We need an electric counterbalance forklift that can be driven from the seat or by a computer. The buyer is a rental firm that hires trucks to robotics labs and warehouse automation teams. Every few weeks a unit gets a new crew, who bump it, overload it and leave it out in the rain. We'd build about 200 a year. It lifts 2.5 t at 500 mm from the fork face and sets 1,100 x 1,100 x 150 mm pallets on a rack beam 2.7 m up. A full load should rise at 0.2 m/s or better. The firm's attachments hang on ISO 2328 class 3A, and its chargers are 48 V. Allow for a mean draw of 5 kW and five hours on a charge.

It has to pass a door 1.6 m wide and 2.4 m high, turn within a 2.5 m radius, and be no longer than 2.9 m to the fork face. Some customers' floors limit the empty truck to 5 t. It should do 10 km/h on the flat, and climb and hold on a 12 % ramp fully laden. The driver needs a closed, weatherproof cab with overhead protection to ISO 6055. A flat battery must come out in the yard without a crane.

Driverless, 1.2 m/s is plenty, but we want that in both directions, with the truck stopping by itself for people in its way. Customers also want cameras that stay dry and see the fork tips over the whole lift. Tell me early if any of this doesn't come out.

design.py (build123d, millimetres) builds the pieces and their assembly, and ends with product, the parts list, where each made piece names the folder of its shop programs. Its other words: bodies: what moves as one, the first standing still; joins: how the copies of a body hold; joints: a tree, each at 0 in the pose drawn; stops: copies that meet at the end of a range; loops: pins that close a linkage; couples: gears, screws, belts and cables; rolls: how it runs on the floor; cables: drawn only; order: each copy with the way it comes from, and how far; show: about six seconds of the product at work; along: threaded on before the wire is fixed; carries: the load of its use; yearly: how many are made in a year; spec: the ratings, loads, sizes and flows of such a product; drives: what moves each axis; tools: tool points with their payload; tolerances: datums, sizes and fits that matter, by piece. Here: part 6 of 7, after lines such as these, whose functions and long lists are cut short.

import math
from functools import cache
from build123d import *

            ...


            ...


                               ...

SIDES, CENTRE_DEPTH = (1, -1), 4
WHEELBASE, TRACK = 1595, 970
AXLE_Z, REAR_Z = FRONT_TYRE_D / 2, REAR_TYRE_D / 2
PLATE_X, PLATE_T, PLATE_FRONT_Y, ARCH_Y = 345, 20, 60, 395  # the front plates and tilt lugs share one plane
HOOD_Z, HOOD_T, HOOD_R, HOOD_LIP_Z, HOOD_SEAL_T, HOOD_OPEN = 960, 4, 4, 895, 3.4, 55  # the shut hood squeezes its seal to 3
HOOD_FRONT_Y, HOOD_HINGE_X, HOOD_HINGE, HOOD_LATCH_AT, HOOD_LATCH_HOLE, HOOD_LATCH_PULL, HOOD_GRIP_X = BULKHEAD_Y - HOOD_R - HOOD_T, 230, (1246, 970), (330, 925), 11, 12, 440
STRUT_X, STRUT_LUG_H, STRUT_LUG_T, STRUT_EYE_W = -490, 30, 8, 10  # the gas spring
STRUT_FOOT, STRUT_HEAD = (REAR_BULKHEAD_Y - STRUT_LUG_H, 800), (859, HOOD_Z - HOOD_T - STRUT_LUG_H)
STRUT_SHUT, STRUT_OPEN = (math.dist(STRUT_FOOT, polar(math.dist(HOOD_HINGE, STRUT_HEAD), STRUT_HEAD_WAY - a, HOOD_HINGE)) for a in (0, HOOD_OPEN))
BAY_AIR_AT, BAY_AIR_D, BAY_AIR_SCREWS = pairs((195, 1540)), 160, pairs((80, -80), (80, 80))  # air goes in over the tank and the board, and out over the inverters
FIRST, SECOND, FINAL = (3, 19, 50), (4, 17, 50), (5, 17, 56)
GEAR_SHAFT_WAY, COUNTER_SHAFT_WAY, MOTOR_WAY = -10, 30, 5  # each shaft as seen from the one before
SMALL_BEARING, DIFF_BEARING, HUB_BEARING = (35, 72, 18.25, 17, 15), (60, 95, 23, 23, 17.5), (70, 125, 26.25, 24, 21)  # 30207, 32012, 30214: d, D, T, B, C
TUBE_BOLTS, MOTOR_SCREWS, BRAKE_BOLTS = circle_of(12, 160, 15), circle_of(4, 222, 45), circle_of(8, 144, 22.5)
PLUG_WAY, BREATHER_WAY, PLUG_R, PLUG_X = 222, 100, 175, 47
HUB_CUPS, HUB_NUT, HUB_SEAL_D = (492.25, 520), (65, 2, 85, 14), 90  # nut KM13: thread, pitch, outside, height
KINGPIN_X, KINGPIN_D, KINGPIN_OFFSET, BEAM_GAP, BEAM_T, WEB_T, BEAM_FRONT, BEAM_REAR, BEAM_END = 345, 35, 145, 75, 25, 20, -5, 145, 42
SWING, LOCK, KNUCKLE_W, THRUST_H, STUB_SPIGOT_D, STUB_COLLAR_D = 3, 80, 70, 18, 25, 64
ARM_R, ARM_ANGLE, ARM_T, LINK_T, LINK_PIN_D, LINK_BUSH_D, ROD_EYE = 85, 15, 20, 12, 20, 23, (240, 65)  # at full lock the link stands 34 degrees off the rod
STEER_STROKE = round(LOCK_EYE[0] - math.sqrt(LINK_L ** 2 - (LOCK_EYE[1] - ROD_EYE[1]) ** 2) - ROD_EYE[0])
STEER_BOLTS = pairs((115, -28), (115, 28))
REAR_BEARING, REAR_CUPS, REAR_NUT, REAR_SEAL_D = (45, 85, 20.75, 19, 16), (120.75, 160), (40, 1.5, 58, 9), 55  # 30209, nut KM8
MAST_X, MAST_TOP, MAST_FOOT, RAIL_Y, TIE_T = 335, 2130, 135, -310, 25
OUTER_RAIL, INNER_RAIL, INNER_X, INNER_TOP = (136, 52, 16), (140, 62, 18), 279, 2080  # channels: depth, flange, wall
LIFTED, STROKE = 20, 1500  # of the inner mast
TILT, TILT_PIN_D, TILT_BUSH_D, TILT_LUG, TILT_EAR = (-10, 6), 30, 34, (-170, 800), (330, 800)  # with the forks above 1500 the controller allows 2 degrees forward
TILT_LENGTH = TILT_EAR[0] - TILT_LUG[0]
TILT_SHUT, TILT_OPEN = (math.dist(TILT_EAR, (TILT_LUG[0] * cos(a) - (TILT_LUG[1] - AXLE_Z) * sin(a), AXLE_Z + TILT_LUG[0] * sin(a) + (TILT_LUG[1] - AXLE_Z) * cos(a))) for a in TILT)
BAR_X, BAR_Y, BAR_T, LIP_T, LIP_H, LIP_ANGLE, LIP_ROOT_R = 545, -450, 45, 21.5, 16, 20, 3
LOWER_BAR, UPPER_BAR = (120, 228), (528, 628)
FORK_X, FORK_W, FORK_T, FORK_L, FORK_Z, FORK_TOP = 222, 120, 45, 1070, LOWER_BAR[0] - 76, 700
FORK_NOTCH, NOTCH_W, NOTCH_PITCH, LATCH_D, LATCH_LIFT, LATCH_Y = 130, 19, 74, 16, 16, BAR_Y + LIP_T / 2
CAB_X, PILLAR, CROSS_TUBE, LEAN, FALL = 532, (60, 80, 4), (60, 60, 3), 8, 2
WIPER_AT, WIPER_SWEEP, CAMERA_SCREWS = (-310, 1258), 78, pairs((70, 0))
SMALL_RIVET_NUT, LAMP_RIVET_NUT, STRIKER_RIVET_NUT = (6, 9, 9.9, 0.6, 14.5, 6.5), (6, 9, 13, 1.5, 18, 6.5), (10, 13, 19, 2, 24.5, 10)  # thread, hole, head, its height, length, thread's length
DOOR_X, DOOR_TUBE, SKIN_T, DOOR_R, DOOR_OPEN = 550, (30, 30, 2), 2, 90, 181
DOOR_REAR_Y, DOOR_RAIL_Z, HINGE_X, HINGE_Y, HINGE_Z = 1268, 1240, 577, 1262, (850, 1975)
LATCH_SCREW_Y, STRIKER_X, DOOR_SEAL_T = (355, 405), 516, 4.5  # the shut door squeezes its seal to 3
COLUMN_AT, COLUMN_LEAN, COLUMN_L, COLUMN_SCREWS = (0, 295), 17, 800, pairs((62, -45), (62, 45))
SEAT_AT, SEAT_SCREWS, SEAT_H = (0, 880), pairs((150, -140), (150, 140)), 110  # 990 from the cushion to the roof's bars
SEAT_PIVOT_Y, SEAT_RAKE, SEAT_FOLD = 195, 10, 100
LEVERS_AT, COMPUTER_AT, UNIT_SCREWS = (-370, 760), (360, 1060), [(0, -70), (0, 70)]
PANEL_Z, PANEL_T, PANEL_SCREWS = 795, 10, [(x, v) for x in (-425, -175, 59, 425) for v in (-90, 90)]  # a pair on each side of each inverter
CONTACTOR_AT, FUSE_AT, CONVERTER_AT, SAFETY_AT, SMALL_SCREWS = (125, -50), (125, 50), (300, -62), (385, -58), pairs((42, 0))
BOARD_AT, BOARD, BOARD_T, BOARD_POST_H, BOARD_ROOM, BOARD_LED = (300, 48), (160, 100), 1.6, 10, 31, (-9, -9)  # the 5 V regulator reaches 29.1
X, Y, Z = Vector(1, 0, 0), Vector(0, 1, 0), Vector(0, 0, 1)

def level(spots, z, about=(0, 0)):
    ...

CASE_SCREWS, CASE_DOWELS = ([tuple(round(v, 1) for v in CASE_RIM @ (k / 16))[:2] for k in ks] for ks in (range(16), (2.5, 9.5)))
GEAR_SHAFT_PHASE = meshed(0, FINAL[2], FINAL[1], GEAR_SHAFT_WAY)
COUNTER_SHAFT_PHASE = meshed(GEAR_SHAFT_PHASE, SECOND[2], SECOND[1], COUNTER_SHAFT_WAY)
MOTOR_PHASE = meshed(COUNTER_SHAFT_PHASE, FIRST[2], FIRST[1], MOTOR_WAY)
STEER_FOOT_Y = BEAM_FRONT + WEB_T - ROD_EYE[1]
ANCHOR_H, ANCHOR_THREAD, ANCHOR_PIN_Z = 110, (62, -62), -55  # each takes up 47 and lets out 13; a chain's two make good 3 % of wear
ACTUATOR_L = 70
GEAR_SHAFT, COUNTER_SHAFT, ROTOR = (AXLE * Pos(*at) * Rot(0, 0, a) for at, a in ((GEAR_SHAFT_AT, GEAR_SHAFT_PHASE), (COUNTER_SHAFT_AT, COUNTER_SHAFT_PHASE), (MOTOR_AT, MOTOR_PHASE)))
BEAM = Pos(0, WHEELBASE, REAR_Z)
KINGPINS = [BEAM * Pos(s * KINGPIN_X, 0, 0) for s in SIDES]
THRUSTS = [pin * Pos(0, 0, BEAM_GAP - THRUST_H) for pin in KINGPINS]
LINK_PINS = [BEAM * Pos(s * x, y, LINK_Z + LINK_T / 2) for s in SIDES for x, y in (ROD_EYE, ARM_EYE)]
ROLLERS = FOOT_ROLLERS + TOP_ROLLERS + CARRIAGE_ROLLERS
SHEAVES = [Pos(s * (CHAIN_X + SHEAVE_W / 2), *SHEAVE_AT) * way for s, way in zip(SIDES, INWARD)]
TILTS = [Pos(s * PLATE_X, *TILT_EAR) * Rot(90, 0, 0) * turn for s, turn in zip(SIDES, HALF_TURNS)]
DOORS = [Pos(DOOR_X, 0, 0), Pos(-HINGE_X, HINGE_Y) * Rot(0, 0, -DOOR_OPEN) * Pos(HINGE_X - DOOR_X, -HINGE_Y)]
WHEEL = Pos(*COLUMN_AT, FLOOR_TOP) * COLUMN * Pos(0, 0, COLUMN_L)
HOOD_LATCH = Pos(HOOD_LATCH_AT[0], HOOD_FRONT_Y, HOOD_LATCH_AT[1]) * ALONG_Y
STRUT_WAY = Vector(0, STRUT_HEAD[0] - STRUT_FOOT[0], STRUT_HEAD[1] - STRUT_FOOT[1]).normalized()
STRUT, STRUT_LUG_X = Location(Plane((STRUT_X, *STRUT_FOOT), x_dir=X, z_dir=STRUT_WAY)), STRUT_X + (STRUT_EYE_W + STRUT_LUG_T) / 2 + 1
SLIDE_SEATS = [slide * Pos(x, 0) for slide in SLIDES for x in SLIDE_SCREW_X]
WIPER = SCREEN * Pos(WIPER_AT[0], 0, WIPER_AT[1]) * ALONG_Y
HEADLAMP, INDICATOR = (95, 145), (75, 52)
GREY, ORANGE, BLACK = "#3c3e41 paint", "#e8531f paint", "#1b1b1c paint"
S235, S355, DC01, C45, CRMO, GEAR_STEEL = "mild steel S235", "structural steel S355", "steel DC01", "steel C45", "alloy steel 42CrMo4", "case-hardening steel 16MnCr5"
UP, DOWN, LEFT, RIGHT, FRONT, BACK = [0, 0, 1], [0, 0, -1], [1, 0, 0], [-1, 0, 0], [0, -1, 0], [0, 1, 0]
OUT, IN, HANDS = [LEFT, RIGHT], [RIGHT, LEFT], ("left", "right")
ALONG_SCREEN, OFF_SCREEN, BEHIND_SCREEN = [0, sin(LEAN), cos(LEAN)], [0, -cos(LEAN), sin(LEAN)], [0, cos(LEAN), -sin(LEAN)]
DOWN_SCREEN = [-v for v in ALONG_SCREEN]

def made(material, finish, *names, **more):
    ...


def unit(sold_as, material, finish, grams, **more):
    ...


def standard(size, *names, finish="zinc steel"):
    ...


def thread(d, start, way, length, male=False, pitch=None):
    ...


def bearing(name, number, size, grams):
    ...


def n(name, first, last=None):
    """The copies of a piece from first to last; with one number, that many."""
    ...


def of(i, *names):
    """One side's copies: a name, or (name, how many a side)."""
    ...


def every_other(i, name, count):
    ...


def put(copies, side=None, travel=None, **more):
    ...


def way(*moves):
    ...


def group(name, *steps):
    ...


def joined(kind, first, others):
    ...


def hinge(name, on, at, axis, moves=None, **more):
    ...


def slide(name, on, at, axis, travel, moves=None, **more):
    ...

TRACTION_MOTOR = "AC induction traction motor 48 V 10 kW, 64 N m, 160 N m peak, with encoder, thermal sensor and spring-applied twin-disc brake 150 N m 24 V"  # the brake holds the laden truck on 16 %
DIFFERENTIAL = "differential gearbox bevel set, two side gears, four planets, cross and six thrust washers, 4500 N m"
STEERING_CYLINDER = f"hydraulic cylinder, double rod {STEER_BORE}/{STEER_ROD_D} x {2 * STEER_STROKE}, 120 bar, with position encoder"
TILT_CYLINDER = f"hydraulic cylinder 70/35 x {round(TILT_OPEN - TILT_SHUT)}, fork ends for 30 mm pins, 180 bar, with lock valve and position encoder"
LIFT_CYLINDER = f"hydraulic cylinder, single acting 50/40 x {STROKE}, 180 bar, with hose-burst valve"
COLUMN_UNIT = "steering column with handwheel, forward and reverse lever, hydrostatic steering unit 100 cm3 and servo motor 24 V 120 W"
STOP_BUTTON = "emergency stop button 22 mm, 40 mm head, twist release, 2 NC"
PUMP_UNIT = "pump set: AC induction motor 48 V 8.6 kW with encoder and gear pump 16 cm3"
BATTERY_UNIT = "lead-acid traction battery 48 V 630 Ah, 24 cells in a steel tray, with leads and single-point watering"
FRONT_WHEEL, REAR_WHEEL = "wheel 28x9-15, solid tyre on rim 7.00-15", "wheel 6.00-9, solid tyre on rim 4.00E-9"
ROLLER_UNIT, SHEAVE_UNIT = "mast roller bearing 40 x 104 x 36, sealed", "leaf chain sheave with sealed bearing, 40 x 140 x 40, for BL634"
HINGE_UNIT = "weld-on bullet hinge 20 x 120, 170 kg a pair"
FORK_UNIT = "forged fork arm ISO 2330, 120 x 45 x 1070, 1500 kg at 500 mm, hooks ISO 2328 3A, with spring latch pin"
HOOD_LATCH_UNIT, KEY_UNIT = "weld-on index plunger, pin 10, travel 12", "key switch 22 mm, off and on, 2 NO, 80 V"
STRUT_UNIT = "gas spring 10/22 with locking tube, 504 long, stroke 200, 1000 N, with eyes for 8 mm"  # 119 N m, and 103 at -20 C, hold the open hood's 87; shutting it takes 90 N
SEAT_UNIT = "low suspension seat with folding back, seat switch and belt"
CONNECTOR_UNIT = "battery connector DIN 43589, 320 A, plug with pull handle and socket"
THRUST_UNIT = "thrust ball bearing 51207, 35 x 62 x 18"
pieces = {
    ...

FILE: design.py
    **made("ASA", "#3c3e41 plastic", "Top cover"),
    **made("aluminium 5052-H32", "aluminium", "Controller panel"),
    **made("FR4", "green", "Interface board"),
    **standard("ISO7380 M6x12", "Side cover screw", "Instrument screw", "Console screw", "Socket screw", "Hood screw"), **standard("ISO7380 M6x16", "Dash screw", "Slide screw"),
    **standard("ISO7380 M6x20", "Camera screw"), **standard("ISO7380 M6x25", "Tail lamp screw"), **standard("CLINCH M6", "Hatch nut"),
    **standard("ISO7380 M8x20", "Floor screw", "Top cover screw"),
    **standard("ISO4762 M3x6", "Board screw"), **standard("ISO4762 M6x12", "Panel screw", "Board cover screw"), **standard("ISO4762 M6x16", "Scanner screw", "Bulkhead screw"), **standard("ISO4762 M6x70", "Latch screw"),
    **standard("ISO4762 M10x30", "Motor screw"), **standard("ISO4762 M12x50", "Case screw"), **standard("ISO4762 M10x80", "Differential screw"),
    **standard("ISO4762 M12x20", "Fork stop screw"), **standard("ISO4762 M12x60", "Ring gear screw"),
    **standard("ISO4017 M6x12", "Hatch bolt"), **standard("ISO4017 M6x16", "Height encoder bolt"), **standard("ISO4017 M8x12", "Pedal bolt"),
    **standard("ISO4017 M8x16", "Lamp bolt", "Seat bolt"), **standard("ISO4017 M8x20", "Column bolt"), **standard("ISO4017 M8x25", "Panel bolt", "Hood bracket bolt"),
    **standard("ISO4017 M10x20", "Valve bolt"), **standard("ISO4017 M10x30", "Foot bolt"), **standard("ISO4017 M10x100", "Front cab bolt"),
    **standard("ISO4017 M12x20", "Brake bolt"), **standard("ISO4017 M12x25", "Rear wheel bolt"), **standard("ISO4017 M12x35", "Drive flange bolt"),
    **standard("ISO4017 M12x50", "Backrest bolt", "Tube bolt"), **standard("ISO4017 M12x100", "Rear cab bolt"),
    **standard("ISO4017 M16x40", "Steering cylinder bolt"), **standard("ISO4017 M16x50", "Trunnion bolt", "Lift cylinder bolt"), **standard("ISO4017 M16x100", "Pivot cap bolt"),
    **standard("ISO4017 M20x35", "Front wheel bolt"), **standard("ISO4017 M20x40", "Top stub bolt", "Gate bolt"), **standard("ISO4017 M20x45", "Axle bolt"), **standard("ISO4017 M20x80", "Counterweight bolt"),
    **standard("ISO4032 M6", "Camera nut"), **standard("ISO4032 M10", "Front cab nut"), **standard("ISO4032 M16", "Anchor nut", "Wiper nut"), **standard("ISO2338 10x24", "Case dowel", finish="ground steel"),
    **bearing("Shaft bearing", 30207, SMALL_BEARING, 330), **bearing("Rear bearing", 30209, REAR_BEARING, 480),
    **bearing("Differential bearing", 32012, DIFF_BEARING, 590), **bearing("Hub bearing", 30214, HUB_BEARING, 1250),
    "Needle bearing": unit("needle roller bearing NK35/30 with machined ring, 35 x 45 x 30", "bearing steel 100Cr6", "ground steel", 110),
    "Kingpin seal": unit("sealing ring G 35 x 45 x 4 for needle bearings", "rubber NBR", "black rubber", 5), "Thrust bearing band": unit("dust seal band 62 x 66 x 17 for a kingpin bearing", "rubber NBR", "black rubber", 9),
    **standard("ISO4026 M10x20", "Kingpin set screw"),
    **{name: unit("grease nipple DIN 71412 A M6", "steel", "zinc steel", 3.1, threads=[thread(6, (0, 0, 0), -Z, 5.5, True)]) for name in ("Link nipple", "Knuckle nipple", "Tilt nipple", "Pivot nipple")},
    **{name: unit(f"wrapped composite bush {size}, with grease pockets", "mild steel strip with sintered bronze and POM lining", "tin-plated steel", grams) for name, size, grams in
       (("Link bush", "20 x 23 x 20", 15), ("Tilt bush", "30 x 34 x 20", 29))},
    **{f"Thrust bearing {name}": unit(THRUST_UNIT, "bearing steel 100Cr6", "ground steel", grams) for name, grams in (("lower ring", 81.4), ("balls", 55), ("upper ring", 83.6))},
    "Trunnion bush": unit("wrapped composite bush 50 x 55 x 40", "mild steel strip with sintered bronze and PTFE lining", "tin-plated steel", 123.7),
    "Pivot bush half": unit("flanged half-shell plain bearing bush 100 x 110 x 46, with grease hole and groove", "phosphor bronze", "bronze", 380),
    "Pivot peg": unit("spring pin ISO 8752 8 x 10", "spring steel", "blackened steel", 2.3),
    "Hub seal": unit("rotary shaft seal 90 x 125 x 12, type A, nbr", "rubber NBR", "black rubber", 120),
    "Rear hub seal": unit("rotary shaft seal 55 x 85 x 8, type A, nbr", "rubber NBR", "black rubber", 50),
    "Hub nut": unit("slotted nut DIN 981 KM13, M65x2", "steel", "blackened steel", 230, threads=[thread(HUB_NUT[0], (0, 0, 0), Z, HUB_NUT[3], pitch=HUB_NUT[1])]),
    "Rear hub nut": unit("slotted nut DIN 981 KM8, M40x1.5", "steel", "blackened steel", 85, threads=[thread(REAR_NUT[0], (0, 0, 0), Z, REAR_NUT[3], pitch=REAR_NUT[1])]),
    "Hub tab washer": unit("tab lock washer DIN 5406 MB13 A, 2.5 thick", "steel", "bare steel", 44), "Rear tab washer": unit("tab lock washer DIN 5406 MB8 A, 2.5 thick", "steel", "bare steel", 21),
    "Top cover washer": unit("large washer ISO 7093, M8", "steel", "zinc steel", 6), "Core plug": unit("cup plug DIN 443, 50", "steel", "zinc steel", 33), "Hub cap": unit("grease cap 85", "steel", "zinc steel", 135),  # plug and cap are sold 0.25 oversize and spring in
    "Oil plug": unit("taper screw plug DIN 906 M20x1.5, with sealant", "steel", "zinc steel", 20, threads=[thread(20, (0, 0, 0), -Z, 10, True, 1.5)]),
    "Breather": unit("filler plug with breather, taper thread M20x1.5", "steel", "zinc steel", 60, threads=[thread(20, (0, 0, 2), -Z, 20, True, 1.5)]),
    "Shaft shim": unit("shim ring DIN 988 56 x 72 x 0.5", "steel", "bare steel", 6), "Differential shim": unit("shim ring DIN 988 75 x 95 x 0.5", "steel", "bare steel", 10),  # picked from 0.1 to 1 to set the bearings
    "Pad shim": unit("shim ring DIN 988 28 x 40 x 1", "steel", "bare steel", 5),  # picked from 0.1 to 3, to take up what welding leaves between the rails, and wear
    "Motor key": unit("parallel key DIN 6885 A 8 x 7 x 32", C45, "bare steel", 13), "Gear key": unit("parallel key DIN 6885 A 14 x 9 x 32", C45, "bare steel", 29),
    **{name: unit(f"shaft circlip DIN 471 {size}", "spring steel", "blackened steel", grams) for name, size, grams in
       (("Link circlip", "20 x 1.2", 1.3), ("Tilt circlip", "30 x 1.5", 3.2), ("Kingpin circlip", "35 x 1.5", 4), ("Sheave circlip", "40 x 1.75", 6))},
    "Tow pin": unit("tow pin 30 x 130 with grip and cross hole", C45, "zinc steel", 1080), "Tow pin clip": unit("R-clip 6 mm, for 26 to 32 mm pin, DIN11024", "spring steel", "zinc steel", 61.9),
    "Traction motor": unit(TRACTION_MOTOR, "steel", BLACK, 47000), "Traction rotor": unit(TRACTION_MOTOR, "steel", "bare steel", 16000),
    "Differential cross": unit(DIFFERENTIAL, GEAR_STEEL, "ground steel", 850), "Planet gear": unit(DIFFERENTIAL, GEAR_STEEL, "ground steel", 280), "Side gear": unit(DIFFERENTIAL, GEAR_STEEL, "ground steel", 780),
    "Planet washer": unit(DIFFERENTIAL, "phosphor bronze", "bronze", 17), "Side gear washer": unit(DIFFERENTIAL, "phosphor bronze", "bronze", 32),
    "Drum brake": unit("hydraulic duo-servo drum brake 264 x 60 on its backing plate, 2700 N m at 80 bar", "steel", BLACK, 7500),  # the two give 23 % of the laden weight; ISO 6292 asks 22 %
    "Front rim": unit(FRONT_WHEEL, "steel", GREY, 20000), "Front tyre": unit(FRONT_WHEEL, "rubber NR", "black rubber", 58000),
    "Rear rim": unit(REAR_WHEEL, "steel", GREY, 7000), "Rear tyre": unit(REAR_WHEEL, "rubber NR", "black rubber", 27000),
    "Steering cylinder barrel": unit(STEERING_CYLINDER, "steel", BLACK, 6800, threads=[thread(16, (x, STEER_FOOT_Y, z), Y, 24) for x, z in STEER_BOLTS]),
    "Steering cylinder rod": unit(STEERING_CYLINDER, "steel, hard chromed", "chrome", 9200),
    "Tilt cylinder barrel": unit(TILT_CYLINDER, "steel", BLACK, 6200), "Tilt cylinder rod": unit(TILT_CYLINDER, "steel, hard chromed", "chrome", 4200),
    "Lift cylinder barrel": unit(LIFT_CYLINDER, "steel", GREY, 19000, threads=[thread(16, (0, 0, MAST_FOOT), Z, 30)]),
    "Lift cylinder rod": unit(LIFT_CYLINDER, "steel, hard chromed", "chrome", 18500, threads=[thread(16, (0, 0, INNER_TOP), -Z, 30)]),
    "Mast roller": unit(ROLLER_UNIT, "bearing steel 100Cr6", "ground steel", 1330), "Roller race": unit(ROLLER_UNIT, "bearing steel 100Cr6", "ground steel", 590),
    "Chain sheave": unit(SHEAVE_UNIT, "bearing steel 100Cr6", "blackened steel", 2550), "Sheave race": unit(SHEAVE_UNIT, "bearing steel 100Cr6", "ground steel", 700),
    "Chain anchor": unit("anchor bolt M16 x 124 with pin for leaf chain BL634", CRMO, "blackened steel", 380, threads=[thread(16, (0, 0, ANCHOR_THREAD[0]), -Z, ANCHOR_THREAD[0] - ANCHOR_THREAD[1], True)]),
    "Anchor split pin": unit("split pin ISO1234 4 x 25", "mild steel", "zinc steel", 2.9),
    "Height encoder": unit("draw-wire encoder 3 m, CAN, 24 V", "aluminium", "black plastic", 650),
    "Wire eye": unit("screw-in eye M6 for a measuring wire", "stainless steel 304", "stainless steel", 8, threads=[thread(6, (0, 0, 0), Z, 10, True)]),
    "Fork": unit(FORK_UNIT, CRMO, "#4a4b4d paint", 66000), "Fork latch pin": unit(FORK_UNIT, "steel", "zinc steel", 230),
    "Windscreen": unit("laminated safety glass 968 x 896 x 5", "glass", "clear", 10800), "Rear window": unit("toughened safety glass 916 x 910 x 5", "glass", "clear", 10400),
    "Upper door window": unit("toughened safety glass 910 x 714 x 5", "glass", "clear", 7600), "Lower door window": unit("toughened safety glass 975 x 409 x 5", "glass", "clear", 4700),
    "Header window": unit("laminated safety glass 548 x 118 x 5", "glass", "clear", 820), "Roof window": unit("laminated safety glass 748 x 484 x 5", "glass", "clear", 4500),
    "Header window seal": unit("glazing profile 24 x 3, joined to a frame 560 x 130", "rubber EPDM", "black rubber", 115),
    "Roof window seal": unit("glazing profile 24 x 3, joined to a frame 760 x 496", "rubber EPDM", "black rubber", 215),
    "Windscreen seal": unit("glazing profile 24 x 3, joined to a frame 980 x 908", "rubber EPDM", "black rubber", 330),
    "Rear window seal": unit("glazing profile 24 x 3, joined to a frame 928 x 922", "rubber EPDM", "black rubber", 325),
    "Door seal": unit("self-adhesive EPDM foam strip 12 x 4.5", "foam", "black rubber", 20),
    "Hood seal": unit("self-adhesive EPDM strip 12 x 3.4, laid as a frame 1064 x 624", "foam", "black rubber", 45),
    "Rain flap": unit("EPDM flap profile 60 x 3, 1064 long", "rubber EPDM", "black rubber", 220),
    **{f"{name} body": unit(sold_as, "PA6-GF30", "black plastic", grams, threads=[thread(8, (size[0] / 2, 0, 0), -X, 14)]) for name, sold_as, size, grams in
       (("Headlamp", "LED headlamp 24 V 18 W", HEADLAMP, 520), ("Indicator", "LED indicator lamp 24 V 3 W", INDICATOR, 130))},
    "Headlamp lens": unit("LED headlamp 24 V 18 W", "PC", "#f2f2ee plastic", 90), "Indicator lens": unit("LED indicator lamp 24 V 3 W", "PC", "#f07a1c plastic", 25),
    "Cable bush": unit("snap-in grommet, bore 8, for a 12 mm hole in a 3 mm panel", "TPE", "black plastic", 1),
    "Dash bush": unit("snap-in grommet, bore 18, for a 22.3 mm hole in a 2 mm panel", "TPE", "black plastic", 2),
    "Tail lamp": unit("LED tail and brake lamp 24 V 4 W", "PC", "#b01616 plastic", 160),
    "Wiper motor": unit("wiper motor 24 V 30 W with arm and blade", "steel", "black plastic", 1400, threads=[thread(16, (0, 0, CROSS_TUBE[0]), Z, 21, True)]),
    "Wiper arm": unit("wiper motor 24 V 30 W with arm and blade", "steel", BLACK, 380),
    "Depth camera": unit("colour and depth camera, Ethernet, 24 V 5 W", "aluminium", "black plastic", 320),
    "Door striker": unit("door striker pin M10", "steel", "zinc steel", 35, threads=[thread(10, (0, 0, 0), -Z, 25, True)]),
    "Door magnet": unit("rubber-coated pot magnet 43 with stud M8, 85 N", "steel", "black rubber", 50, threads=[thread(8, (0, 0, 0), -Z, 14, True)]),

    **{name: unit(f"steel rivet nut M{d}, {kind}", "steel", "zinc steel", grams, threads=[thread(d, (0, 0, head_t - length), Z, thread_l)]) for name, kind, grams, (d, _, _, head_t, length, thread_l) in
       (("Small rivet nut", "reduced head, grip 0.5 to 3", 3.4, SMALL_RIVET_NUT), ("Lamp rivet nut", "flat head, grip 3 to 5.5", 4.7, LAMP_RIVET_NUT), ("Striker rivet nut", "flat head, grip 3.5 to 6", 11.4, STRIKER_RIVET_NUT))},
    "Door hinge foot": unit(HINGE_UNIT, S235, ORANGE, 178.2), "Door hinge ring": unit(HINGE_UNIT, "brass", "brass", 3.42), "Door hinge head": unit(HINGE_UNIT, S235, ORANGE, 102.3),
    "Hood hinge foot": unit(HINGE_UNIT, S235, GREY, 178.2), "Hood hinge ring": unit(HINGE_UNIT, "brass", "brass", 3.42), "Hood hinge head": unit(HINGE_UNIT, S235, GREY, 102.3),
    "Hood latch": unit(HOOD_LATCH_UNIT, "steel", GREY, 70), "Hood latch bolt": unit(HOOD_LATCH_UNIT, "stainless steel 304", "stainless steel", 60),
    "Gas spring tube": unit(STRUT_UNIT, "steel", BLACK, 270), "Gas spring rod": unit(STRUT_UNIT, "steel, hard chromed", "chrome", 380),
    "Strut screw": unit("shoulder screw ISO 7379 8 x 12, M6", "steel", "blackened steel", 12, threads=[thread(6, (0, 0, 0), -Z, 11, True)]),
    "Door latch": unit("rotary slam latch for cab doors, with inside release", "steel", "#55565a plastic", 520),
    "Door handle": unit("outside door handle with push button and plunger", "PA6-GF30", "black plastic", 160, threads=[thread(6, (0, y, 0), X, 14) for y in LATCH_SCREW_Y]),
    "Emergency stop body": unit(STOP_BUTTON, "PA6", "yellow plastic", 14, threads=[thread(22, (0, 0, -13), Z, 12.5, True, 1.5)]), "Emergency stop button": unit(STOP_BUTTON, "PA6", "red plastic", 14),
    "Emergency stop nut": unit(STOP_BUTTON, "PA6", "grey plastic", 4, threads=[thread(22, (0, 0, -8), Z, 6, pitch=1.5)]), "Emergency stop contacts": unit(STOP_BUTTON, "PA6", "grey plastic", 28),
    "Key switch": unit(KEY_UNIT, "zinc die casting", "chrome", 60, threads=[thread(22, (0, 0, -13), Z, 12.5, True, 1.5)]), "Key switch nut": unit(KEY_UNIT, "PA6", "grey plastic", 4, threads=[thread(22, (0, 0, -8), Z, 6, pitch=1.5)]),
    "Horn": unit("disc horn 24 V 36 W, 105 dB, with stud M8", "steel", BLACK, 250, threads=[thread(8, (0, 0, 0), -Z, 10, True)]),
    "Beacon": unit("amber LED beacon with travel and reversing sounder, 24 V 8 W", "PC", "#f0a01c plastic", 380, threads=[thread(6, p, Z, 10) for p in level(SMALL_SCREWS, 0)]),
    "Safety scanner": unit("safety laser scanner, 275 degrees, 3 m protective field, PL d, outdoor, 24 V 4 W", "aluminium", "#e8c21a paint", 670),
    "Safety controller": unit("safety controller PL d with radio stop receiver and two relay outputs, CAN, 24 V 5 W", "PA6-GF30", "yellow plastic", 300),
    "Battery socket": unit(CONNECTOR_UNIT, "PA6-GF30", "black plastic", 560), "Battery plug": unit(CONNECTOR_UNIT, "PA6-GF30", "grey plastic", 520),
    "Extractor fan": unit("ignition-protected radial fan 48 V 15 W, 60 m3/h, with running contact", "PA6-GF30", "black plastic", 480),  # EN 62485-3 asks 42 m3/h of this battery
    **{name: unit(sold_as, "ASA", "#3c3e41 plastic", grams, threads=[thread(6, p, Z, 10) for p in level(BAY_AIR_SCREWS, 0)]) for name, sold_as, grams in  # the bay's 1 kW warms the air by 10 K
       (("Bay fan", "roof filter fan 24 V 30 W, 300 m3/h, with rain hood, finger guard, gasket and thermostat", 1400), ("Bay air outlet", "roof air outlet 160 with rain hood, screen and gasket", 750))},
    "Vent": unit("mushroom vent with flame screen, for 50 mm hose", "ASA", "#3c3e41 plastic", 70),
    **{name: unit(sold_as, "PA6-GF30", "black plastic", grams, threads=[thread(6, p, Z, 12) for p in level(screws, 0)]) for name, sold_as, grams, screws in
       (("Display", "CAN display with mode switch, horn button and lamp switches, 24 V 6 W", 600, SMALL_SCREWS), ("Cab fan", "demisting fan 24 V 12 W", 700, SMALL_SCREWS),
        ("Junction box", "CAN fuse and relay box 24 V 20 A, with keyed plugs", 500, SMALL_SCREWS),
        ("Lever console", "mini-lever console for lift and tilt, CAN, 24 V", 2200, UNIT_SCREWS), ("Computer", "fanless vehicle computer with GPU and CAN, 24 V 60 W", 3800, UNIT_SCREWS))},
    "Steering column": unit(COLUMN_UNIT, "steel", "black plastic", 13000), "Steering handwheel": unit(COLUMN_UNIT, "steel", "black plastic", 1900),
    "Accelerator pedal": unit("accelerator pedal with Hall sensor, 10 V", "PA6-GF30", "black plastic", 600),
    "Brake pedal": unit("brake pedal with master cylinder, switch and 24 V 60 W actuator for driverless stops, 80 bar", "steel", "black plastic", 3200),
    "Seat back": unit(SEAT_UNIT, "steel and foam", "#1c1c1e plastic", 5000), "Seat": unit(SEAT_UNIT, "steel and foam", "#1c1c1e plastic", 14000, threads=[thread(8, p, Z, 18) for p in level(SEAT_SCREWS, 0)]),
    "Battery tray": unit(BATTERY_UNIT, "steel", "#55585c paint", 118000), "Battery cells": unit(BATTERY_UNIT, "lead and PP", "#8b857a plastic", 894000),
    "Charging socket": unit("charging socket 48 V 160 A, DIN 43589, with pilot and auxiliary contacts, flap and gasket", "PA6-GF30", "black plastic", 650, threads=[thread(6, p, Z, 10) for p in level(UNIT_SCREWS, 0)]),
    **standard("ISO7089 M6", "Slide washer"), "Slide spacer": unit("spacer sleeve 6.4 x 8 x 5", "steel", "zinc steel", 0.7),
    **{name: unit("large washer ISO 7093, M6", "steel", "zinc steel", 3) for name in ("Socket washer", "Board cover washer")},
    "Inverter": unit("AC motor controller 48 V 450 A, CAN, with brake output and precharge from its key input", "aluminium", "black plastic", 3600),
    "Line contactor": unit("line contactor 400 A, coil 24 V 12 W", "PA6-GF30", "black plastic", 750), "Main fuse": unit("fuses 500 A and 200 A, 80 V, in a twin holder", "PA6-GF30", "grey plastic", 300),
    "Converter": unit("DC-DC converter 48 V to 24 V 500 W, fused, with enable input", "aluminium", "aluminium", 850),
    "Board post": unit("hexagon standoff M3 x 10, male and female", "brass C360", "nickel", 2, threads=[thread(3, (0, 0, 0), -Z, 6, True), thread(3, (0, 0, BOARD_POST_H), -Z, 7)]),
    "Pump motor": unit(PUMP_UNIT, "steel", BLACK, 48000), "Gear pump": unit(PUMP_UNIT, "aluminium", "aluminium", 4500),
    "Oil tank": unit("hydraulic tank 26 l with return filter, breather and oil", "HDPE", "#d9d6c8 plastic", 24000),
    "Control valve": unit("sectional proportional valve 24 V, 40 l/min, with priority valve, reliefs and 250 bar pressure sensor in the lift port, all wired to one plug", "cast iron", BLACK, 9100),
}

ROLLER_BODIES = [f"{hand} {place} roller" for place in ("foot", "top", "lower carriage", "upper carriage") for hand in HANDS]
bodies = {
    "frame": ["Front bulkhead-1"],
    "rotor": ["Traction rotor-1", "Motor key-1", "Motor pinion-1"],
    "counter shaft": ["Counter shaft-1", "First gear-1", "Gear key-2", *n("Shaft bearing cone", 3, 4)],
    "gear shaft": ["Gear shaft-1", "Second gear-1", "Gear key-1", *n("Shaft bearing cone", 2)],
    "differential": ["Ring gear-1", "Plain differential half-1", "Flanged differential half-1", "Differential cross-1", *n("Planet gear", 4), *n("Planet washer", 4), *n("Side gear washer", 2),
                     *n("Differential screw", 8), *n("Ring gear screw", 8), *n("Differential bearing cone", 2)],
    "steer beam": [*n("Beam plate", 2), "Front web-1", "Rear web-1", *n("Trunnion", 2), "Steering cylinder barrel-1", *n("Steering cylinder bolt", 4), *n("Kingpin", 2), *n("Kingpin circlip", 2), *n("Kingpin set screw", 4),
                   *n("Kingpin shim", 4), *n("Thrust bearing upper ring", 2)],
    "steering rod": ["Steering cylinder rod-1", "Link bush-1", "Link bush-3"],
    "handwheel": ["Steering handwheel-1"],
    "wiper": ["Wiper arm-1"],
    "hood": ["Hood-1", "Hood seal-1", *n("Hood hinge head", 2), "Hood latch-1", "Hood grip-1", "Strut lug-2", "Strut screw-2", "Seat-1", *n("Seat bolt", 4), "Lever console-1", "Computer-1", *n("Console screw", 4)],
    "seat back": ["Seat back-1"],
    "hood latch": ["Hood latch bolt-1"],
    "strut rod": ["Gas spring rod-1"],
    "strut tube": ["Gas spring tube-1"],
    "outer mast": ["Left outer rail-1", "Right outer rail-1", "Mast foot-1", *n("Mast tie", 2), *n("Tie post", 2), "Outer top tie-1", *n("Wear plug", 2), *n("Tilt lug", 2), *n("Pivot bracket", 2), *n("Pivot cap", 2), *n("Pivot bush half", 4),
                   *n("Pivot cap bolt", 4), *n("Pivot peg", 2), *n("Pivot nipple", 2), *n("Tilt bush", 3, 4), *n("Side pad", 3, 4), *n("Pad shim", 3, 4),
                   *n("Lift cylinder barrel", 2), *n("Lift cylinder bolt", 2), *n("Top stub", 2), *n("Top stub bolt", 2), *n("Roller race", 3, 4), *n("Chain anchor", 2), *n("Anchor nut", 2),
                   *n("Anchor nut", 5, 6), *n("Anchor split pin", 2), "Height encoder-1", *n("Height encoder bolt", 2)],
    "inner mast": ["Left inner rail-1", "Right inner rail-1", *n("Back flange", 2), "Inner top tie-1", "Inner foot tie-1", *n("Sheave plate", 2), *n("Sheave stub", 2), *n("Sheave race", 2), *n("Sheave circlip", 2), *n("Mast stub", 2),
                   *n("Roller race", 2), *n("Side pad", 2), *n("Pad shim", 2), *n("Lift cylinder rod", 2), *n("Lift cylinder bolt", 3, 4), "Wire eye-1"],
    "carriage": ["Upper bar-1", "Lower bar-1", *n("End bar", 2), *n("Carriage cheek", 2), "Anchor plate-1", *n("Carriage stub", 4), *n("Roller race", 5, 8), *n("Chain anchor", 3, 4), *n("Anchor nut", 3, 4), *n("Anchor nut", 7, 8),
                 *n("Anchor split pin", 3, 4), *n("Side pad", 5, 8), *n("Pad shim", 5, 8), "Fork stop screw-1", "Backrest hoop-1", *n("Backrest post", 2), "Backrest rail-1", *n("Backrest upright", 7), *n("Backrest bolt", 4)],
    **{name: [f"Mast roller-{k + 1}"] for k, name in enumerate(ROLLER_BODIES)},
}
joints = [
    hinge("differential", "frame", (0, 0, AXLE_Z), X), hinge("gear shaft", "frame", GEAR_SHAFT.position, X), hinge("counter shaft", "frame", COUNTER_SHAFT.position, X), hinge("rotor", "frame", ROTOR.position, X),
    hinge("axle swing", "frame", BEAM.position, Y, "steer beam", range=[-SWING, SWING], holds_by="load"),
    slide("steer", "steer beam", (0, WHEELBASE + ROD_EYE[1], REAR_Z), X, (-STEER_STROKE, STEER_STROKE), "steering rod"),
    hinge("handwheel", "frame", WHEEL.position, (0, sin(COLUMN_LEAN), cos(COLUMN_LEAN)), holds_by="hand"),  # it meters oil to the steering cylinder, 4.3 turns from lock to lock
    hinge("wiper", "frame", WIPER.position, OFF_SCREEN, range=[0, WIPER_SWEEP]),
    hinge("hood", "frame", (0, *HOOD_HINGE), -X, range=[0, HOOD_OPEN], after={"hood latch": HOOD_LATCH_PULL, "seat back": SEAT_FOLD}, holds_by=["Gas spring tube-1", "Gas spring rod-1"]),
    hinge("seat back", "hood", (0, SEAT_AT[1] + SEAT_PIVOT_Y, HOOD_Z + SEAT_H), X, range=[0, SEAT_FOLD], holds_by="hand"),
    slide("hood latch", "hood", HOOD_LATCH.position, -Y, (0, HOOD_LATCH_PULL), holds_by="hand"),  # its own spring pushes it home
    hinge("strut rod", "frame", STRUT.position, X),
    slide("strut tube", "strut rod", STRUT.position, STRUT_WAY, (0, STRUT_OPEN - STRUT_SHUT)),
    hinge("tilt", "frame", (0, 0, AXLE_Z), X, "outer mast", range=list(TILT), after={"lift": 60}),
    slide("lift", "outer mast", (0, RAIL_Y, 1000), Z, (-LIFTED, STROKE - LIFTED), "inner mast"),
    slide("carriage", "inner mast", (0, RAIL_Y, 400), Z, (-LIFTED, STROKE - LIFTED)),
    *[hinge(name, on, place.position, X) for name, on, place in zip(ROLLER_BODIES, ["inner mast"] * 2 + ["outer mast"] * 2 + ["carriage"] * 4, ROLLERS)],
]
loops = [{"between": ["strut tube", "hood"], "at": [STRUT_X, *STRUT_HEAD], "axis": LEFT}]
stops = [
    *[{"joint": "axle swing", "at": a, "between": ["Beam plate-1", stop]} for a, stop in zip((-SWING, SWING), n("Swing stop", 2))],
    {"joint": "hood", "at": 0, "between": ["Hood seal-1", "Front bulkhead-1"]}, {"joint": "hood", "at": HOOD_OPEN, "between": ["Gas spring tube-1", "Gas spring rod-1"]},
    *[{"joint": "seat back", "at": a, "between": ["Seat back-1", "Seat-1"]} for a in (0, SEAT_FOLD)],
]
couples = [
    *[{"follows": f"{hand} wheel", "drive": "differential", "ratio": 1, "between": [f"Side gear-{i + 1}", "Planet gear-1"], "unit": True} for i, hand in enumerate(HANDS)],  # as when running straight; in a bend the planets turn and let the wheels differ
    {"follows": "gear shaft", "drive": "differential", "ratio": -FINAL[2] / FINAL[1], "between": ["Gear shaft-1", "Ring gear-1"]},
    {"follows": "counter shaft", "drive": "gear shaft", "ratio": -SECOND[2] / SECOND[1], "between": ["Counter shaft-1", "Second gear-1"]},
    {"follows": "rotor", "drive": "counter shaft", "ratio": -FIRST[2] / FIRST[1], "between": ["Motor pinion-1", "First gear-1"]},
    {"follows": "carriage", "drive": "lift", "ratio": 1, "cable": True},
]
joins = [
    *joined("weld", "Front bulkhead-1", [*n("Front plate", 2), "Side plate-1", "Gate post-2", "Battery floor-1", "Battery rail-1", *n("Step plate", 4), "Left fender-1", "Right fender-1"]),  # MAG fillet welds throughout
    *joined("weld", "Rear bulkhead-1", ["Side plate-1", "Rear gate post-1", "Corner post-1", "Battery floor-1", "Battery rail-2", "Strut lug-1", "Tail plate-1", *n("Tail web", 2), "Weight seat-1"]),
    *joined("weld", "Weight seat-1", ["Rear gate post-1", "Corner post-1"]), ["Side plate-1", "Corner post-1", "weld"],
    *[[post, plate, "weld"] for post in n("Gate post", 2) for plate in every_other(0, "Step plate", 4)], ["Gate post-1", "Arch plate-1", "weld"],
    *joined("weld", "Side plate-1", ["Battery floor-1", "Right fender-1", "Battery stop-2", *every_other(1, "Step plate", 4), "Arch plate-2"]), ["Battery gate-1", "Battery stop-1", "weld"], ["Floor plate-1", "Kick panel-1", "weld"],
    *joined("weld", "Hood-1", [*n("Hood hinge head", 2), "Hood latch-1", "Hood grip-1", "Strut lug-2"]), ["Hood-1", "Hood seal-1", "glue"],
    ["Tail plate-1", "Tow jaw-1", "weld"], *joined("press", "Steering cylinder rod-1", ["Link bush-1", "Link bush-3"]),
    *joined("weld", "Trunnion-1", ["Front web-1"]), *joined("weld", "Trunnion-2", ["Rear web-1"]),
    *joined("weld", "Backrest rail-1", n("Backrest upright", 7)), *joined("weld", "Backrest hoop-1", n("Backrest upright", 7)),
    *joined("weld", "Roof-1", n("Roof bar", 4)), *joined("weld", "Sill tube-1", ["Cowl-1", *n("Cowl wing", 2)]), ["Header-1", "Brow tube-1", "weld"], *joined("weld", "Rear wall-1", [*n("Rear cross tube", 2), *n("Rear pillar", 2)]),
    *joined("press", "Gear case-1", ["Shaft bearing cup-1", "Shaft bearing cup-3", "Differential bearing cup-1", *n("Case dowel", 2)]),
    *joined("press", "Gear cover-1", ["Shaft bearing cup-2", "Shaft bearing cup-4", "Differential bearing cup-2"]),
    *joined("press", "Gear shaft-1", ["Second gear-1", *n("Shaft bearing cone", 2)]), *joined("press", "Counter shaft-1", ["First gear-1", *n("Shaft bearing cone", 3, 4)]),
    ["Plain differential half-1", "Differential bearing cone-1", "press"], ["Flanged differential half-1", "Differential bearing cone-2", "press"], ["Traction rotor-1", "Motor pinion-1", "press"],
    *joined("glue", "Windscreen seal-1", ["Windscreen-1", "Sill tube-1", "Brow tube-1"]), *joined("glue", "Rear window seal-1", ["Rear window-1", "Rear wall-1"]),  # polyurethane
    *[join for part in ("Header", "Roof") for join in joined("glue", f"{part} window seal-1", [f"{part} window-1", f"{part}-1"])],
    ["Rear wall-1", "Rain flap-1", "glue"], ["Top cover-1", "Vent-1", "glue"],
    *joined("snap", "Header-1", n("Cable bush", 2)), *[[f"{lamp} body-{k}", f"{lamp} lens-{k}", "glue"] for lamp in ("Headlamp", "Indicator") for k in (1, 2)],
    ["Dash-1", "Dash bush-1", "snap"], *joined("press", "Cowl-1", n("Hatch nut", 2)),
    *joined("crimp", "Sill tube-1", n("Small rivet nut", 2)), *joined("crimp", "Brow tube-1", n("Small rivet nut", 3, 6)),  # a rivet nut folds to a collar behind the wall
    *joined("rests", "Battery tray-1", n("Battery slide", 2)), ["Tow pin-1", "Tail plate-1", "rests"], ["Tow pin-1", "Tow pin clip-1", "snap"],
]
for i, (s, hand) in enumerate(zip(SIDES, HANDS)):
    one = lambda name: f"{name}-{i + 1}"
    fender, rail, inner, pillar = (f"{hand.title()} {name}-1" for name in ("fender", "outer rail", "inner rail", "front pillar"))
    bodies |= {
        f"{hand} wheel": of(i, "Drive hub", ("Hub bearing cup", 2), "Hub seal", "Half shaft", "Side gear", "Drive flange", ("Drive flange bolt", 6), "Core plug", "Front rim", "Front tyre", ("Front wheel bolt", 6)),
        f"{hand} knuckle": [*of(i, "Knuckle", "Knuckle nipple", "Stub axle", "Steering arm", ("Needle bearing", 2), "Kingpin seal", "Thrust bearing lower ring", "Thrust bearing band", ("Rear bearing cone", 2), "Rear tab washer", "Rear hub nut"),
                            f"Link bush-{2 * i + 2}"],
        f"{hand} thrust balls": [one("Thrust bearing balls")],
        f"{hand} link": of(i, ("Steering link", 2), ("Link pin", 2), ("Link circlip", 2), ("Link nipple", 2)),
        f"{hand} rear wheel": of(i, "Rear hub", ("Rear bearing cup", 2), "Rear hub seal", "Hub cap", "Rear rim", "Rear tyre", ("Rear wheel bolt", 6)),
        f"{hand} tilt barrel": of(i, "Tilt cylinder barrel", "Tilt pin", "Tilt circlip", "Tilt nipple"),
        f"{hand} tilt rod": [one("Tilt cylinder rod"), *of(i + 2, "Tilt pin", "Tilt circlip", "Tilt nipple")],
        f"{hand} sheave": [one("Chain sheave")],
        f"{hand} fork": [one("Fork")],
        f"{hand} latch": [one("Fork latch pin")],
        f"{hand} door": [*of(i, "Door bow", "Door stile", "Door rail", "Door skin", "Upper door window", "Lower door window", "Door latch", "Door handle", "Door pull", ("Latch screw", 2)), *every_other(i, "Door hinge head", 4)],
    }
    fork_range = (9 + FORK_W / 2 - FORK_X, BAR_X - FORK_W / 2 - FORK_X)
    joints += [
        hinge(f"{hand} wheel", "frame", (s * TRACK / 2, 0, AXLE_Z), X),
        hinge(f"{hand} knuckle", "steer beam", KINGPINS[i].position, Z),
        hinge(f"{hand} thrust balls", f"{hand} knuckle", THRUSTS[i].position, Z),
        hinge(f"{hand} link", "steering rod", LINK_PINS[2 * i].position, Z),
        hinge(f"{hand} rear wheel", f"{hand} knuckle", (s * (KINGPIN_X + KINGPIN_OFFSET), WHEELBASE, REAR_Z), X),
        hinge(f"{hand} tilt barrel", "frame", TILTS[i].position, X),
        slide(f"{hand} tilt rod", f"{hand} tilt barrel", TILTS[i].position, -Y, (TILT_SHUT - TILT_LENGTH, TILT_OPEN - TILT_LENGTH)),
        hinge(f"{hand} sheave", "inner mast", SHEAVES[i].position, X),
        slide(f"{hand} fork", "carriage", (s * FORK_X, LATCH_Y, UPPER_BAR[1]), s * X, fork_range, after={f"{hand} latch": LATCH_LIFT}, holds_by=[one("Fork latch pin"), "Upper bar-1"]),
        slide(f"{hand} latch", f"{hand} fork", (s * FORK_X, LATCH_Y, FORK_TOP), Z, (0, LATCH_LIFT), holds_by="hand"),  # its own spring drops it into the notch
        hinge(f"{hand} door", "frame", (s * HINGE_X, HINGE_Y, HINGE_Z[0]), Z, range=[0, DOOR_OPEN], lifts_off=True, holds_by="hand"),  # the latch's claw holds it shut and a magnet open
    ]
    loops += [{"between": [f"{hand} link", f"{hand} knuckle"], "at": list(LINK_PINS[2 * i + 1].position), "axis": UP},
              {"between": [f"{hand} tilt rod", "outer mast"], "at": [s * PLATE_X, *TILT_LUG], "axis": LEFT}]
    stops += [{"joint": f"{hand} fork", "at": at, "between": [one("Fork"), other]} for at, other in zip(fork_range, ("Fork stop screw-1", one("Backrest post")))]
    stops += [{"joint": f"{hand} door", "at": (0, DOOR_OPEN)[i], "between": of(i, "Door bow", "Door seal")}, {"joint": f"{hand} door", "at": (DOOR_OPEN, 0)[i], "between": of(i, "Door skin", "Hinge bracket")}]
    joins += [
        *joined("weld", one("Arch plate"), every_other(i, "Step plate", 4)), [fender, f"Step plate-{i + 3}", "weld"],
        *joined("weld", one("Front plate"), [*n("Floor bar", 2), fender, one("Arch plate"), *every_other(i, "Step plate", 4)]), [fender, one("Cab bracket"), "weld"], [*of(i, "Hood bracket", "Hood hinge foot"), "weld"], [*of(i, "Rear pillar", "Bay seal"), "glue"],
        *joined("weld", one("Axle tube"), of(i, "Tube flange", "Axle support", "Brake flange")),  # the tube flange right through, the brake flange on its inner side only
        *joined("press", one("Drive hub"), of(i, ("Hub bearing cup", 2), "Hub seal")), [*of(i, "Drive flange", "Core plug"), "press"],
        *joined("weld", one("Beam plate"), ["Front web-1", "Rear web-1"]), [*of(i, "Trunnion block", "Trunnion bush"), "press"],  # the bush is sold oversize for an H7 bore
        *joined("weld", one("Knuckle"), of(i, "Stub axle", "Steering arm")), *joined("press", one("Knuckle"), of(i, ("Needle bearing", 2), "Kingpin seal")),
        [one("Steering arm"), f"Link bush-{2 * i + 2}", "press"], [*of(i, "Thrust bearing lower ring", "Thrust bearing band"), "press"],
        *joined("weld", one("Tail web"), ["Tail plate-1", "Weight seat-1"]), *joined("weld", one("Swing stop"), [one("Tail web"), "Tail plate-1", "Weight seat-1"]),
        *joined("press", one("Rear hub"), of(i, ("Rear bearing cup", 2), "Rear hub seal", "Hub cap")),
        *joined("weld", rail, ["Mast foot-1", *n("Mast tie", 2), "Outer top tie-1", one("Tilt lug")]), *joined("weld", one("Pivot bracket"), ["Mast foot-1", "Mast tie-1"]),
        *joined("weld", one("Tilt lug"), n("Mast tie", 2)), *joined("weld", one("Tie post"), n("Mast tie", 2)), ["Outer top tie-1", one("Wear plug"), "press"],
        *joined("weld", inner, [one("Back flange"), "Inner top tie-1", one("Mast stub")]), [one("Back flange"), "Inner foot tie-1", "weld"],
        *joined("weld", one("Sheave plate"), ["Inner top tie-1", one("Sheave stub")]),
        *joined("weld", one("Carriage cheek"), ["Upper bar-1", "Lower bar-1", "Anchor plate-1", *every_other(i, "Carriage stub", 4)]), *joined("weld", one("End bar"), ["Upper bar-1", "Lower bar-1"]),
        *[[stub, race, "press"] for stub, race in zip([one("Mast stub"), one("Top stub"), *every_other(i, "Carriage stub", 4)], every_other(i, "Roller race", 8))],
        *[[race, pad, "press"] for race, pad in zip(every_other(i, "Roller race", 8), every_other(i, "Side pad", 8))],
        [one("Front plate"), one("Tilt bush"), "press"], [one("Tilt lug"), f"Tilt bush-{i + 3}", "press"], [*of(i, "Pivot cap", "Pivot peg"), "press"],
        *joined("weld", one("Backrest post"), ["Backrest hoop-1", "Backrest rail-1"]),
        *joined("weld", pillar, [one("Roof rail"), "Sill tube-1", "Brow tube-1", one("Cowl wing"), "Header-1", one("Lamp bracket"), *every_other(i, "Front sleeve", 6)]),
        *joined("weld", one("Rear pillar"), [one("Roof rail"), *n("Rear cross tube", 2), *every_other(i, "Hinge bracket", 4), *every_other(i, "Rear sleeve", 4)]),
        [pillar, one("Striker rivet nut"), "crimp"], *joined("crimp", one("Rear pillar"), of(i, ("Lamp rivet nut", 2))),
        *joined("weld", one("Roof rail"), [*n("Roof bar", 4), "Roof-1"]), [pillar, one("Door seal"), "glue"],
        *[[bracket, foot, "weld"] for bracket, foot in zip(every_other(i, "Hinge bracket", 4), every_other(i, "Door hinge foot", 4))],
        *joined("weld", one("Door skin"), [*of(i, "Door bow", "Door stile", "Door rail"), *every_other(i, "Door hinge head", 4)]),
        *joined("weld", one("Door stile"), of(i, "Door bow", "Door rail")), *joined("weld", one("Door rail"), of(i, "Door bow", "Door pull")),
        *[[f"{pin}-{k}", f"{clip} circlip-{k}", "snap"] for pin, clip, ks in (("Link pin", "Link", (i + 1, i + 3)), ("Tilt pin", "Tilt", (i + 1, i + 3)), ("Kingpin", "Kingpin", (i + 1,)), ("Sheave stub", "Sheave", (i + 1,))) for k in ks],
        *joined("glue", one("Door skin"), of(i, "Upper door window", "Lower door window")),
    ]


def each_side(steps):
    return [step for i in (0, 1) for step in steps(i, lambda name: f"{name}-{i + 1}")]


def pair(name, k):
    return [f"{name} cup-{k}", f"{name} cone-{k}"]


def roller(k, side):
    return put([f"Roller race-{k}", f"Mast roller-{k}"], side, 40), put(f"Pad shim-{k}", side, 12), put(f"Side pad-{k}", side, 12)


def stop_button(k, front, back):
    return put(of(k - 1, "Emergency stop body", "Emergency stop button"), front, 60), put(f"Emergency stop nut-{k}", back, 60), put(f"Emergency stop contacts-{k}", back, 60)


def radial(a):
    return [0, *polar(1, a)]


def facing(place):
    return list(Plane(place).z_dir)


def door_way(i, toward):
    return list((DOORS[i] * Pos(*toward)).position - DOORS[i].position)


frame_steps = [
    put("Battery floor-1"), put("Front bulkhead-1", FRONT, 50), put("Rear bulkhead-1", BACK, 50), put(n("Battery rail", 2), UP, 90), put("Strut lug-1", FRONT, 30),
    put("Rear gate post-1", LEFT, 60), put("Corner post-1", RIGHT, 60), put("Tail plate-1", BACK, 50), put("Tow jaw-1", DOWN, 30),
    put(n("Tail web", 2), UP, 50), put(n("Swing stop", 2), UP, 50), put("Weight seat-1", UP, 50),
    put(n("Front plate", 2), FRONT, 50), put(n("Floor bar", 2), UP, 300), put(n("Step plate", 2), FRONT, 30), put(n("Gate post", 2), UP, 30), put(n("Arch plate", 2), FRONT, 30), put(n("Step plate", 3, 4), UP, 30),
    put("Left fender-1", LEFT, 300), put("Right fender-1", RIGHT, 300), put(n("Cab bracket", 2), UP, 50),
    put("Side plate-1", RIGHT, 50), put("Battery stop-2", LEFT, 30),
]
axle_steps = [
    group("gear shaft", put("Gear shaft-1"), put("Gear key-1", radial(GEAR_SHAFT_PHASE), 20), put("Second gear-1", LEFT, 80), put("Shaft bearing cone-1", LEFT, 30), put("Shaft bearing cone-2", RIGHT, 30)),
    group("counter shaft", put("Counter shaft-1"), put("Gear key-2", radial(COUNTER_SHAFT_PHASE), 20), put("First gear-1", RIGHT, 80), put("Shaft bearing cone-3", LEFT, 30), put("Shaft bearing cone-4", RIGHT, 30)),
    group("shafts", put("@gear shaft"), put("@counter shaft", radial(COUNTER_SHAFT_WAY), 60)),
    group("spider", put("Differential cross-1"), *[put([f"Planet gear-{k + 1}", f"Planet washer-{k + 1}"], radial(90 * k), 60) for k in range(4)]),
    group("differential", put("Flanged differential half-1"), put(of(1, "Side gear", "Side gear washer"), LEFT, 80), put("@spider", LEFT, 80), put(of(0, "Side gear", "Side gear washer"), LEFT, 60), put("Plain differential half-1", LEFT, 80),
          put(n("Differential screw", 8), LEFT, 90), put("Ring gear-1", LEFT, 140), put(n("Ring gear screw", 8), LEFT, 80), put("Differential bearing cone-1", LEFT, 30), put("Differential bearing cone-2", RIGHT, 30)),
    group("gear cover", put("Gear cover-1"), put(["Shaft bearing cup-2", "Shaft bearing cup-4", "Differential bearing cup-2"], LEFT, 100)),
    group("motor", put(["Traction motor-1", "Traction rotor-1"]), put("Motor key-1", radial(MOTOR_PHASE), 20), put("Motor pinion-1", LEFT, 60)),
    *each_side(lambda i, one: [
        group(one("axle tube"), put(one("Axle tube")), put(one("Tube flange"), OUT[i], 450), put(one("Axle support"), OUT[i], 260), put(one("Brake flange"), OUT[i], 220)),
        group(one("drive hub"), put(one("Drive hub")), put(pair("Hub bearing", 2 * i + 1), IN[i], 120), put(one("Hub seal"), IN[i], 90))]),
    group("drive axle", put("Gear case-1"), put(n("Case dowel", 2), RIGHT, 30), put("Oil plug-1", radial(PLUG_WAY), 30), put("Oil plug-2", LEFT, 30), put("Breather-1", radial(BREATHER_WAY), 30), put([*n("Shaft shim", 2), "Differential shim-1"], RIGHT, 150),
          put(["Shaft bearing cup-1", "Shaft bearing cup-3", "Differential bearing cup-1"], RIGHT, 150),
          put("@shafts", RIGHT, 160), put("@differential", RIGHT, 180),
          put("@gear cover", RIGHT, 100), put(n("Case screw", len(CASE_SCREWS)), RIGHT, 60), put("@motor", RIGHT, 90), put(n("Motor screw", 4), RIGHT, 40),
          *each_side(lambda i, one: [put("@" + one("axle tube"), OUT[i], 40), *[put(n("Tube bolt", 12 * i + k + 1, 12 * i + k + 6), path=way((OUT[i], 55), (side, 300))) for k, side in ((0, UP), (6, DOWN))]])),
    put("@drive axle", DOWN, 400),
    *each_side(lambda i, one: [
        put(one("Axle shim"), DOWN, 320), put(of(i, ("Axle bolt", 4)), OUT[i], 50), put(one("Drum brake"), OUT[i], 200), put(of(i, ("Brake bolt", len(BRAKE_BOLTS))), OUT[i], 30), put("@" + one("drive hub"), OUT[i], 200),
        put(pair("Hub bearing", 2 * i + 2), OUT[i], 60), put(one("Hub tab washer"), OUT[i], 30), put(one("Hub nut"), OUT[i], 30), put(one("Half shaft"), OUT[i], 580), put(one("Drive flange"), OUT[i], 40),
        put(of(i, ("Drive flange bolt", 6)), OUT[i], 40), put(one("Core plug"), OUT[i], 20), put(of(i, "Front rim", "Front tyre"), OUT[i], 240), put(of(i, ("Front wheel bolt", 6)), OUT[i], 50)]),
]
steer_steps = [
    *each_side(lambda i, one: [
        group(one("knuckle"), put(one("Knuckle")), put(one("Stub axle"), OUT[i], 30), put(one("Steering arm"), BACK, 30), put(f"Needle bearing-{2 * i + 2}", DOWN, 40), put(one("Kingpin seal"), DOWN, 10),
              put(f"Needle bearing-{2 * i + 1}", UP, 40), put(f"Link bush-{2 * i + 2}", UP, 20), put(one("Knuckle nipple"), IN[i], 10)),
        group(one("thrust bearing"), put(of(i, "Thrust bearing lower ring", "Thrust bearing balls", "Thrust bearing upper ring")), put(one("Thrust bearing band"), UP, 20)),
        group(one("rear hub"), put(one("Rear hub")), put(pair("Rear bearing", 2 * i + 1), IN[i], 40), put(one("Rear hub seal"), IN[i], 20)),
        group(one("trunnion block"), put(one("Trunnion block")), put(one("Trunnion bush"), FRONT, 50))]),
    group("steering cylinder", put(["Steering cylinder barrel-1", "Steering cylinder rod-1"]), put(["Link bush-1", "Link bush-3"], UP, 20), put(["Steering link-1", "Steering link-4"], UP, 30), put(["Steering link-2", "Steering link-3"], DOWN, 30),
          put(["Link pin-1", "Link pin-3"], UP, 60), put(["Link circlip-1", "Link circlip-3"], DOWN, 20)),
    group("steer axle", put("Beam plate-2"), put(["Front web-1", "Rear web-1"], UP, 30), put("Beam plate-1", UP, 30), put("Trunnion-1", FRONT, 30), put("Trunnion-2", BACK, 30),
          put("@steering cylinder", LEFT, 800), put(n("Steering cylinder bolt", 4), FRONT, 50),
          *each_side(lambda i, one: [
              put("@" + one("knuckle"), OUT[i], 150), put("@" + one("thrust bearing"), FRONT, 100), put(f"Kingpin shim-{2 * i + 1}", FRONT, 100), put(one("Kingpin"), UP, 220),
              put(f"Kingpin shim-{2 * i + 2}", DOWN, 20), put(one("Kingpin circlip"), DOWN, 20), put(of(i, ("Kingpin set screw", 2)), OUT[i], 30),
              put(f"Link pin-{2 * i + 2}", UP, 60), put(f"Link circlip-{2 * i + 2}", DOWN, 20), put(of(i, ("Link nipple", 2)), UP, 10), put("@" + one("rear hub"), OUT[i], 110), put(pair("Rear bearing", 2 * i + 2), OUT[i], 50),
              put(one("Rear tab washer"), OUT[i], 30), put(one("Rear hub nut"), OUT[i], 30), put(one("Hub cap"), OUT[i], 30), put("@" + one("trunnion block"), (FRONT, BACK)[i], 50)])),
    put("@steer axle", DOWN, 200), put(n("Trunnion bolt", 4), UP, 260),
    *each_side(lambda i, one: [put(of(i, "Rear rim", "Rear tyre"), OUT[i], 180), put(of(i, ("Rear wheel bolt", 6)), OUT[i], 40)]),
]
body_steps = [
    put(n("Battery slide", 2), UP, 30), *[put(n(name, len(SLIDE_SEATS)), UP, 30) for name in ("Slide spacer", "Slide washer", "Slide screw")],
    put("Control valve-1", path=way((FRONT, 20), (UP, 600))), put(n("Valve bolt", 4), FRONT, 25), put("Horn-1", path=way((FRONT, 65), (UP, 200))),
    put("Battery socket-1", BACK, 30), put(n("Bulkhead screw", 2), BACK, 20), put("Battery plug-1", UP, 40),
    group("controls", put("Controller panel-1"), put([*n("Inverter", 2), "Line contactor-1", "Main fuse-1", "Converter-1", "Safety controller-1"], BACK, 30), put(n("Panel screw", 16), BACK, 20), put(n("Board post", 6), BACK, 20),
          put("Interface board-1", BACK, 20), put(n("Board screw", 6), BACK, 20), put("Board cover-1", BACK, 40), put(n("Board cover washer", 2), BACK, 30), put(n("Board cover screw", 2), BACK, 30)),
    put("@controls", BACK, 100), put(n("Panel bolt", len(PANEL_SCREWS)), BACK, 40),
    group("floor", put("Floor plate-1"), put("Kick panel-1", UP, 30)), put("@floor", UP, 250), put(n("Floor screw", 4), UP, 30),
    put(["Accelerator pedal-1", "Brake pedal-1"], UP, ACTUATOR_L + 10), put(n("Pedal bolt", 4), UP, 20),
    group("hood", put("Hood-1"), put(n("Hood hinge head", 2), UP, 30), put(["Hood latch-1", "Hood grip-1"], FRONT, 30), put("Strut lug-2", DOWN, 30), put("Hood seal-1", DOWN, 80),
          put(["Seat-1", "Seat back-1"], UP, 30), put(["Lever console-1", "Computer-1"], UP, 30), put([*n("Seat bolt", 4), *n("Console screw", 4)], DOWN, 30)),
    put("@hood", UP, 1000), put("Hood latch bolt-1", FRONT, 60),
    *each_side(lambda i, one: [group(one("hood hinge"), put(one("Hood bracket")), put(one("Hood hinge foot"), UP, 30), put(one("Hood hinge ring"), IN[i], 60)),
                               put("@" + one("hood hinge"), OUT[i], 60), put(of(i, ("Hood bracket bolt", 2)), BACK, 30)]),
    put(["Gas spring tube-1", "Gas spring rod-1"], RIGHT, 100), put(n("Strut screw", 2), RIGHT, 30), put("Extractor fan-1", BACK, 30), put(n("Bulkhead screw", 3, 4), BACK, 20),
    put(["Steering column-1", "Steering handwheel-1"], UP, 50), put(n("Column bolt", 4), UP, 20),
    *each_side(lambda i, one: [put(one("Tilt bush"), OUT[i], 30), put(of(i, "Tilt cylinder barrel", "Tilt cylinder rod"), FRONT, 320), put(one("Tilt pin"), OUT[i], 300), put(one("Tilt circlip"), IN[i], 20),
                               put(one("Tilt nipple"), OUT[i], 10)]),
]
cab_steps = [
    group("cab", put("Left front pillar-1"), put("Roof rail-1", BACK, 30), put("Rear pillar-1", BACK, 30), put(["Sill tube-1", "Brow tube-1", *n("Rear cross tube", 2), *n("Roof bar", 4)], RIGHT, 30),
          put("Right front pillar-1", RIGHT, 30), put("Roof rail-2", RIGHT, 80), put("Rear pillar-2", RIGHT, 80),
          put(n("Front sleeve", 6), OFF_SCREEN, 90), put(n("Rear sleeve", 4), BACK, 90), put(["Cowl-1", *n("Cowl wing", 2), "Header-1"], OFF_SCREEN, 30), put("Rear wall-1", BACK, 30), put("Roof-1", UP, 60),
          *each_side(lambda i, one: [put([one("Lamp bracket"), *every_other(i, "Hinge bracket", 4)], OUT[i], 30), put(every_other(i, "Door hinge foot", 4), FRONT, 30), put(every_other(i, "Door hinge ring", 4), UP, 50)]),
          put(n("Small rivet nut", 2), ALONG_SCREEN, 20), put(n("Lamp rivet nut", 4), BACK, 25), put([*n("Small rivet nut", 3, 6), *n("Striker rivet nut", 2), *n("Hatch nut", 2)], BEHIND_SCREEN, 30),
          *stop_button(4, OFF_SCREEN, BEHIND_SCREEN), *stop_button(5, OFF_SCREEN, BEHIND_SCREEN)),
    put("@cab", ALONG_SCREEN, 1100), put(n("Front cab bolt", 6), OFF_SCREEN, 110), put(n("Rear cab bolt", 4), BACK, 110),
    *each_side(lambda i, one: [put(every_other(i, "Front cab nut", 6), path=way((BEHIND_SCREEN, 20), (OUT[i], 150)))]),
    put(["Battery tray-1", "Battery cells-1"], LEFT, 1100), group("gate", put("Battery gate-1"), put("Battery stop-1", RIGHT, 30)), put("@gate", LEFT, 150), put(n("Gate bolt", 9), LEFT, 50),
    *each_side(lambda i, one: [put(one("Hood side"), OUT[i], 80), put(every_other(i, "Hood screw", 8), OUT[i], 20), put(f"{HANDS[i].title()} side cover-1", OUT[i], 80), put(every_other(i, "Side cover screw", 8), OUT[i], 20)]),
    group("dash", put("Dash-1"), put("Dash bush-1", ALONG_SCREEN, 10), *stop_button(1, ALONG_SCREEN, DOWN_SCREEN), put("Key switch-1", ALONG_SCREEN, 60), put(["Key switch nut-1", "Junction box-1"], DOWN_SCREEN, 60),
          put(["Display-1", "Cab fan-1"], ALONG_SCREEN, 30), put(n("Instrument screw", 4), DOWN_SCREEN, 20), put(n("Instrument screw", 5, 6), ALONG_SCREEN, 20)),
    put("@dash", path=way((ALONG_SCREEN, 90), (OFF_SCREEN, 900))), put(n("Dash screw", 2), ALONG_SCREEN, 20),
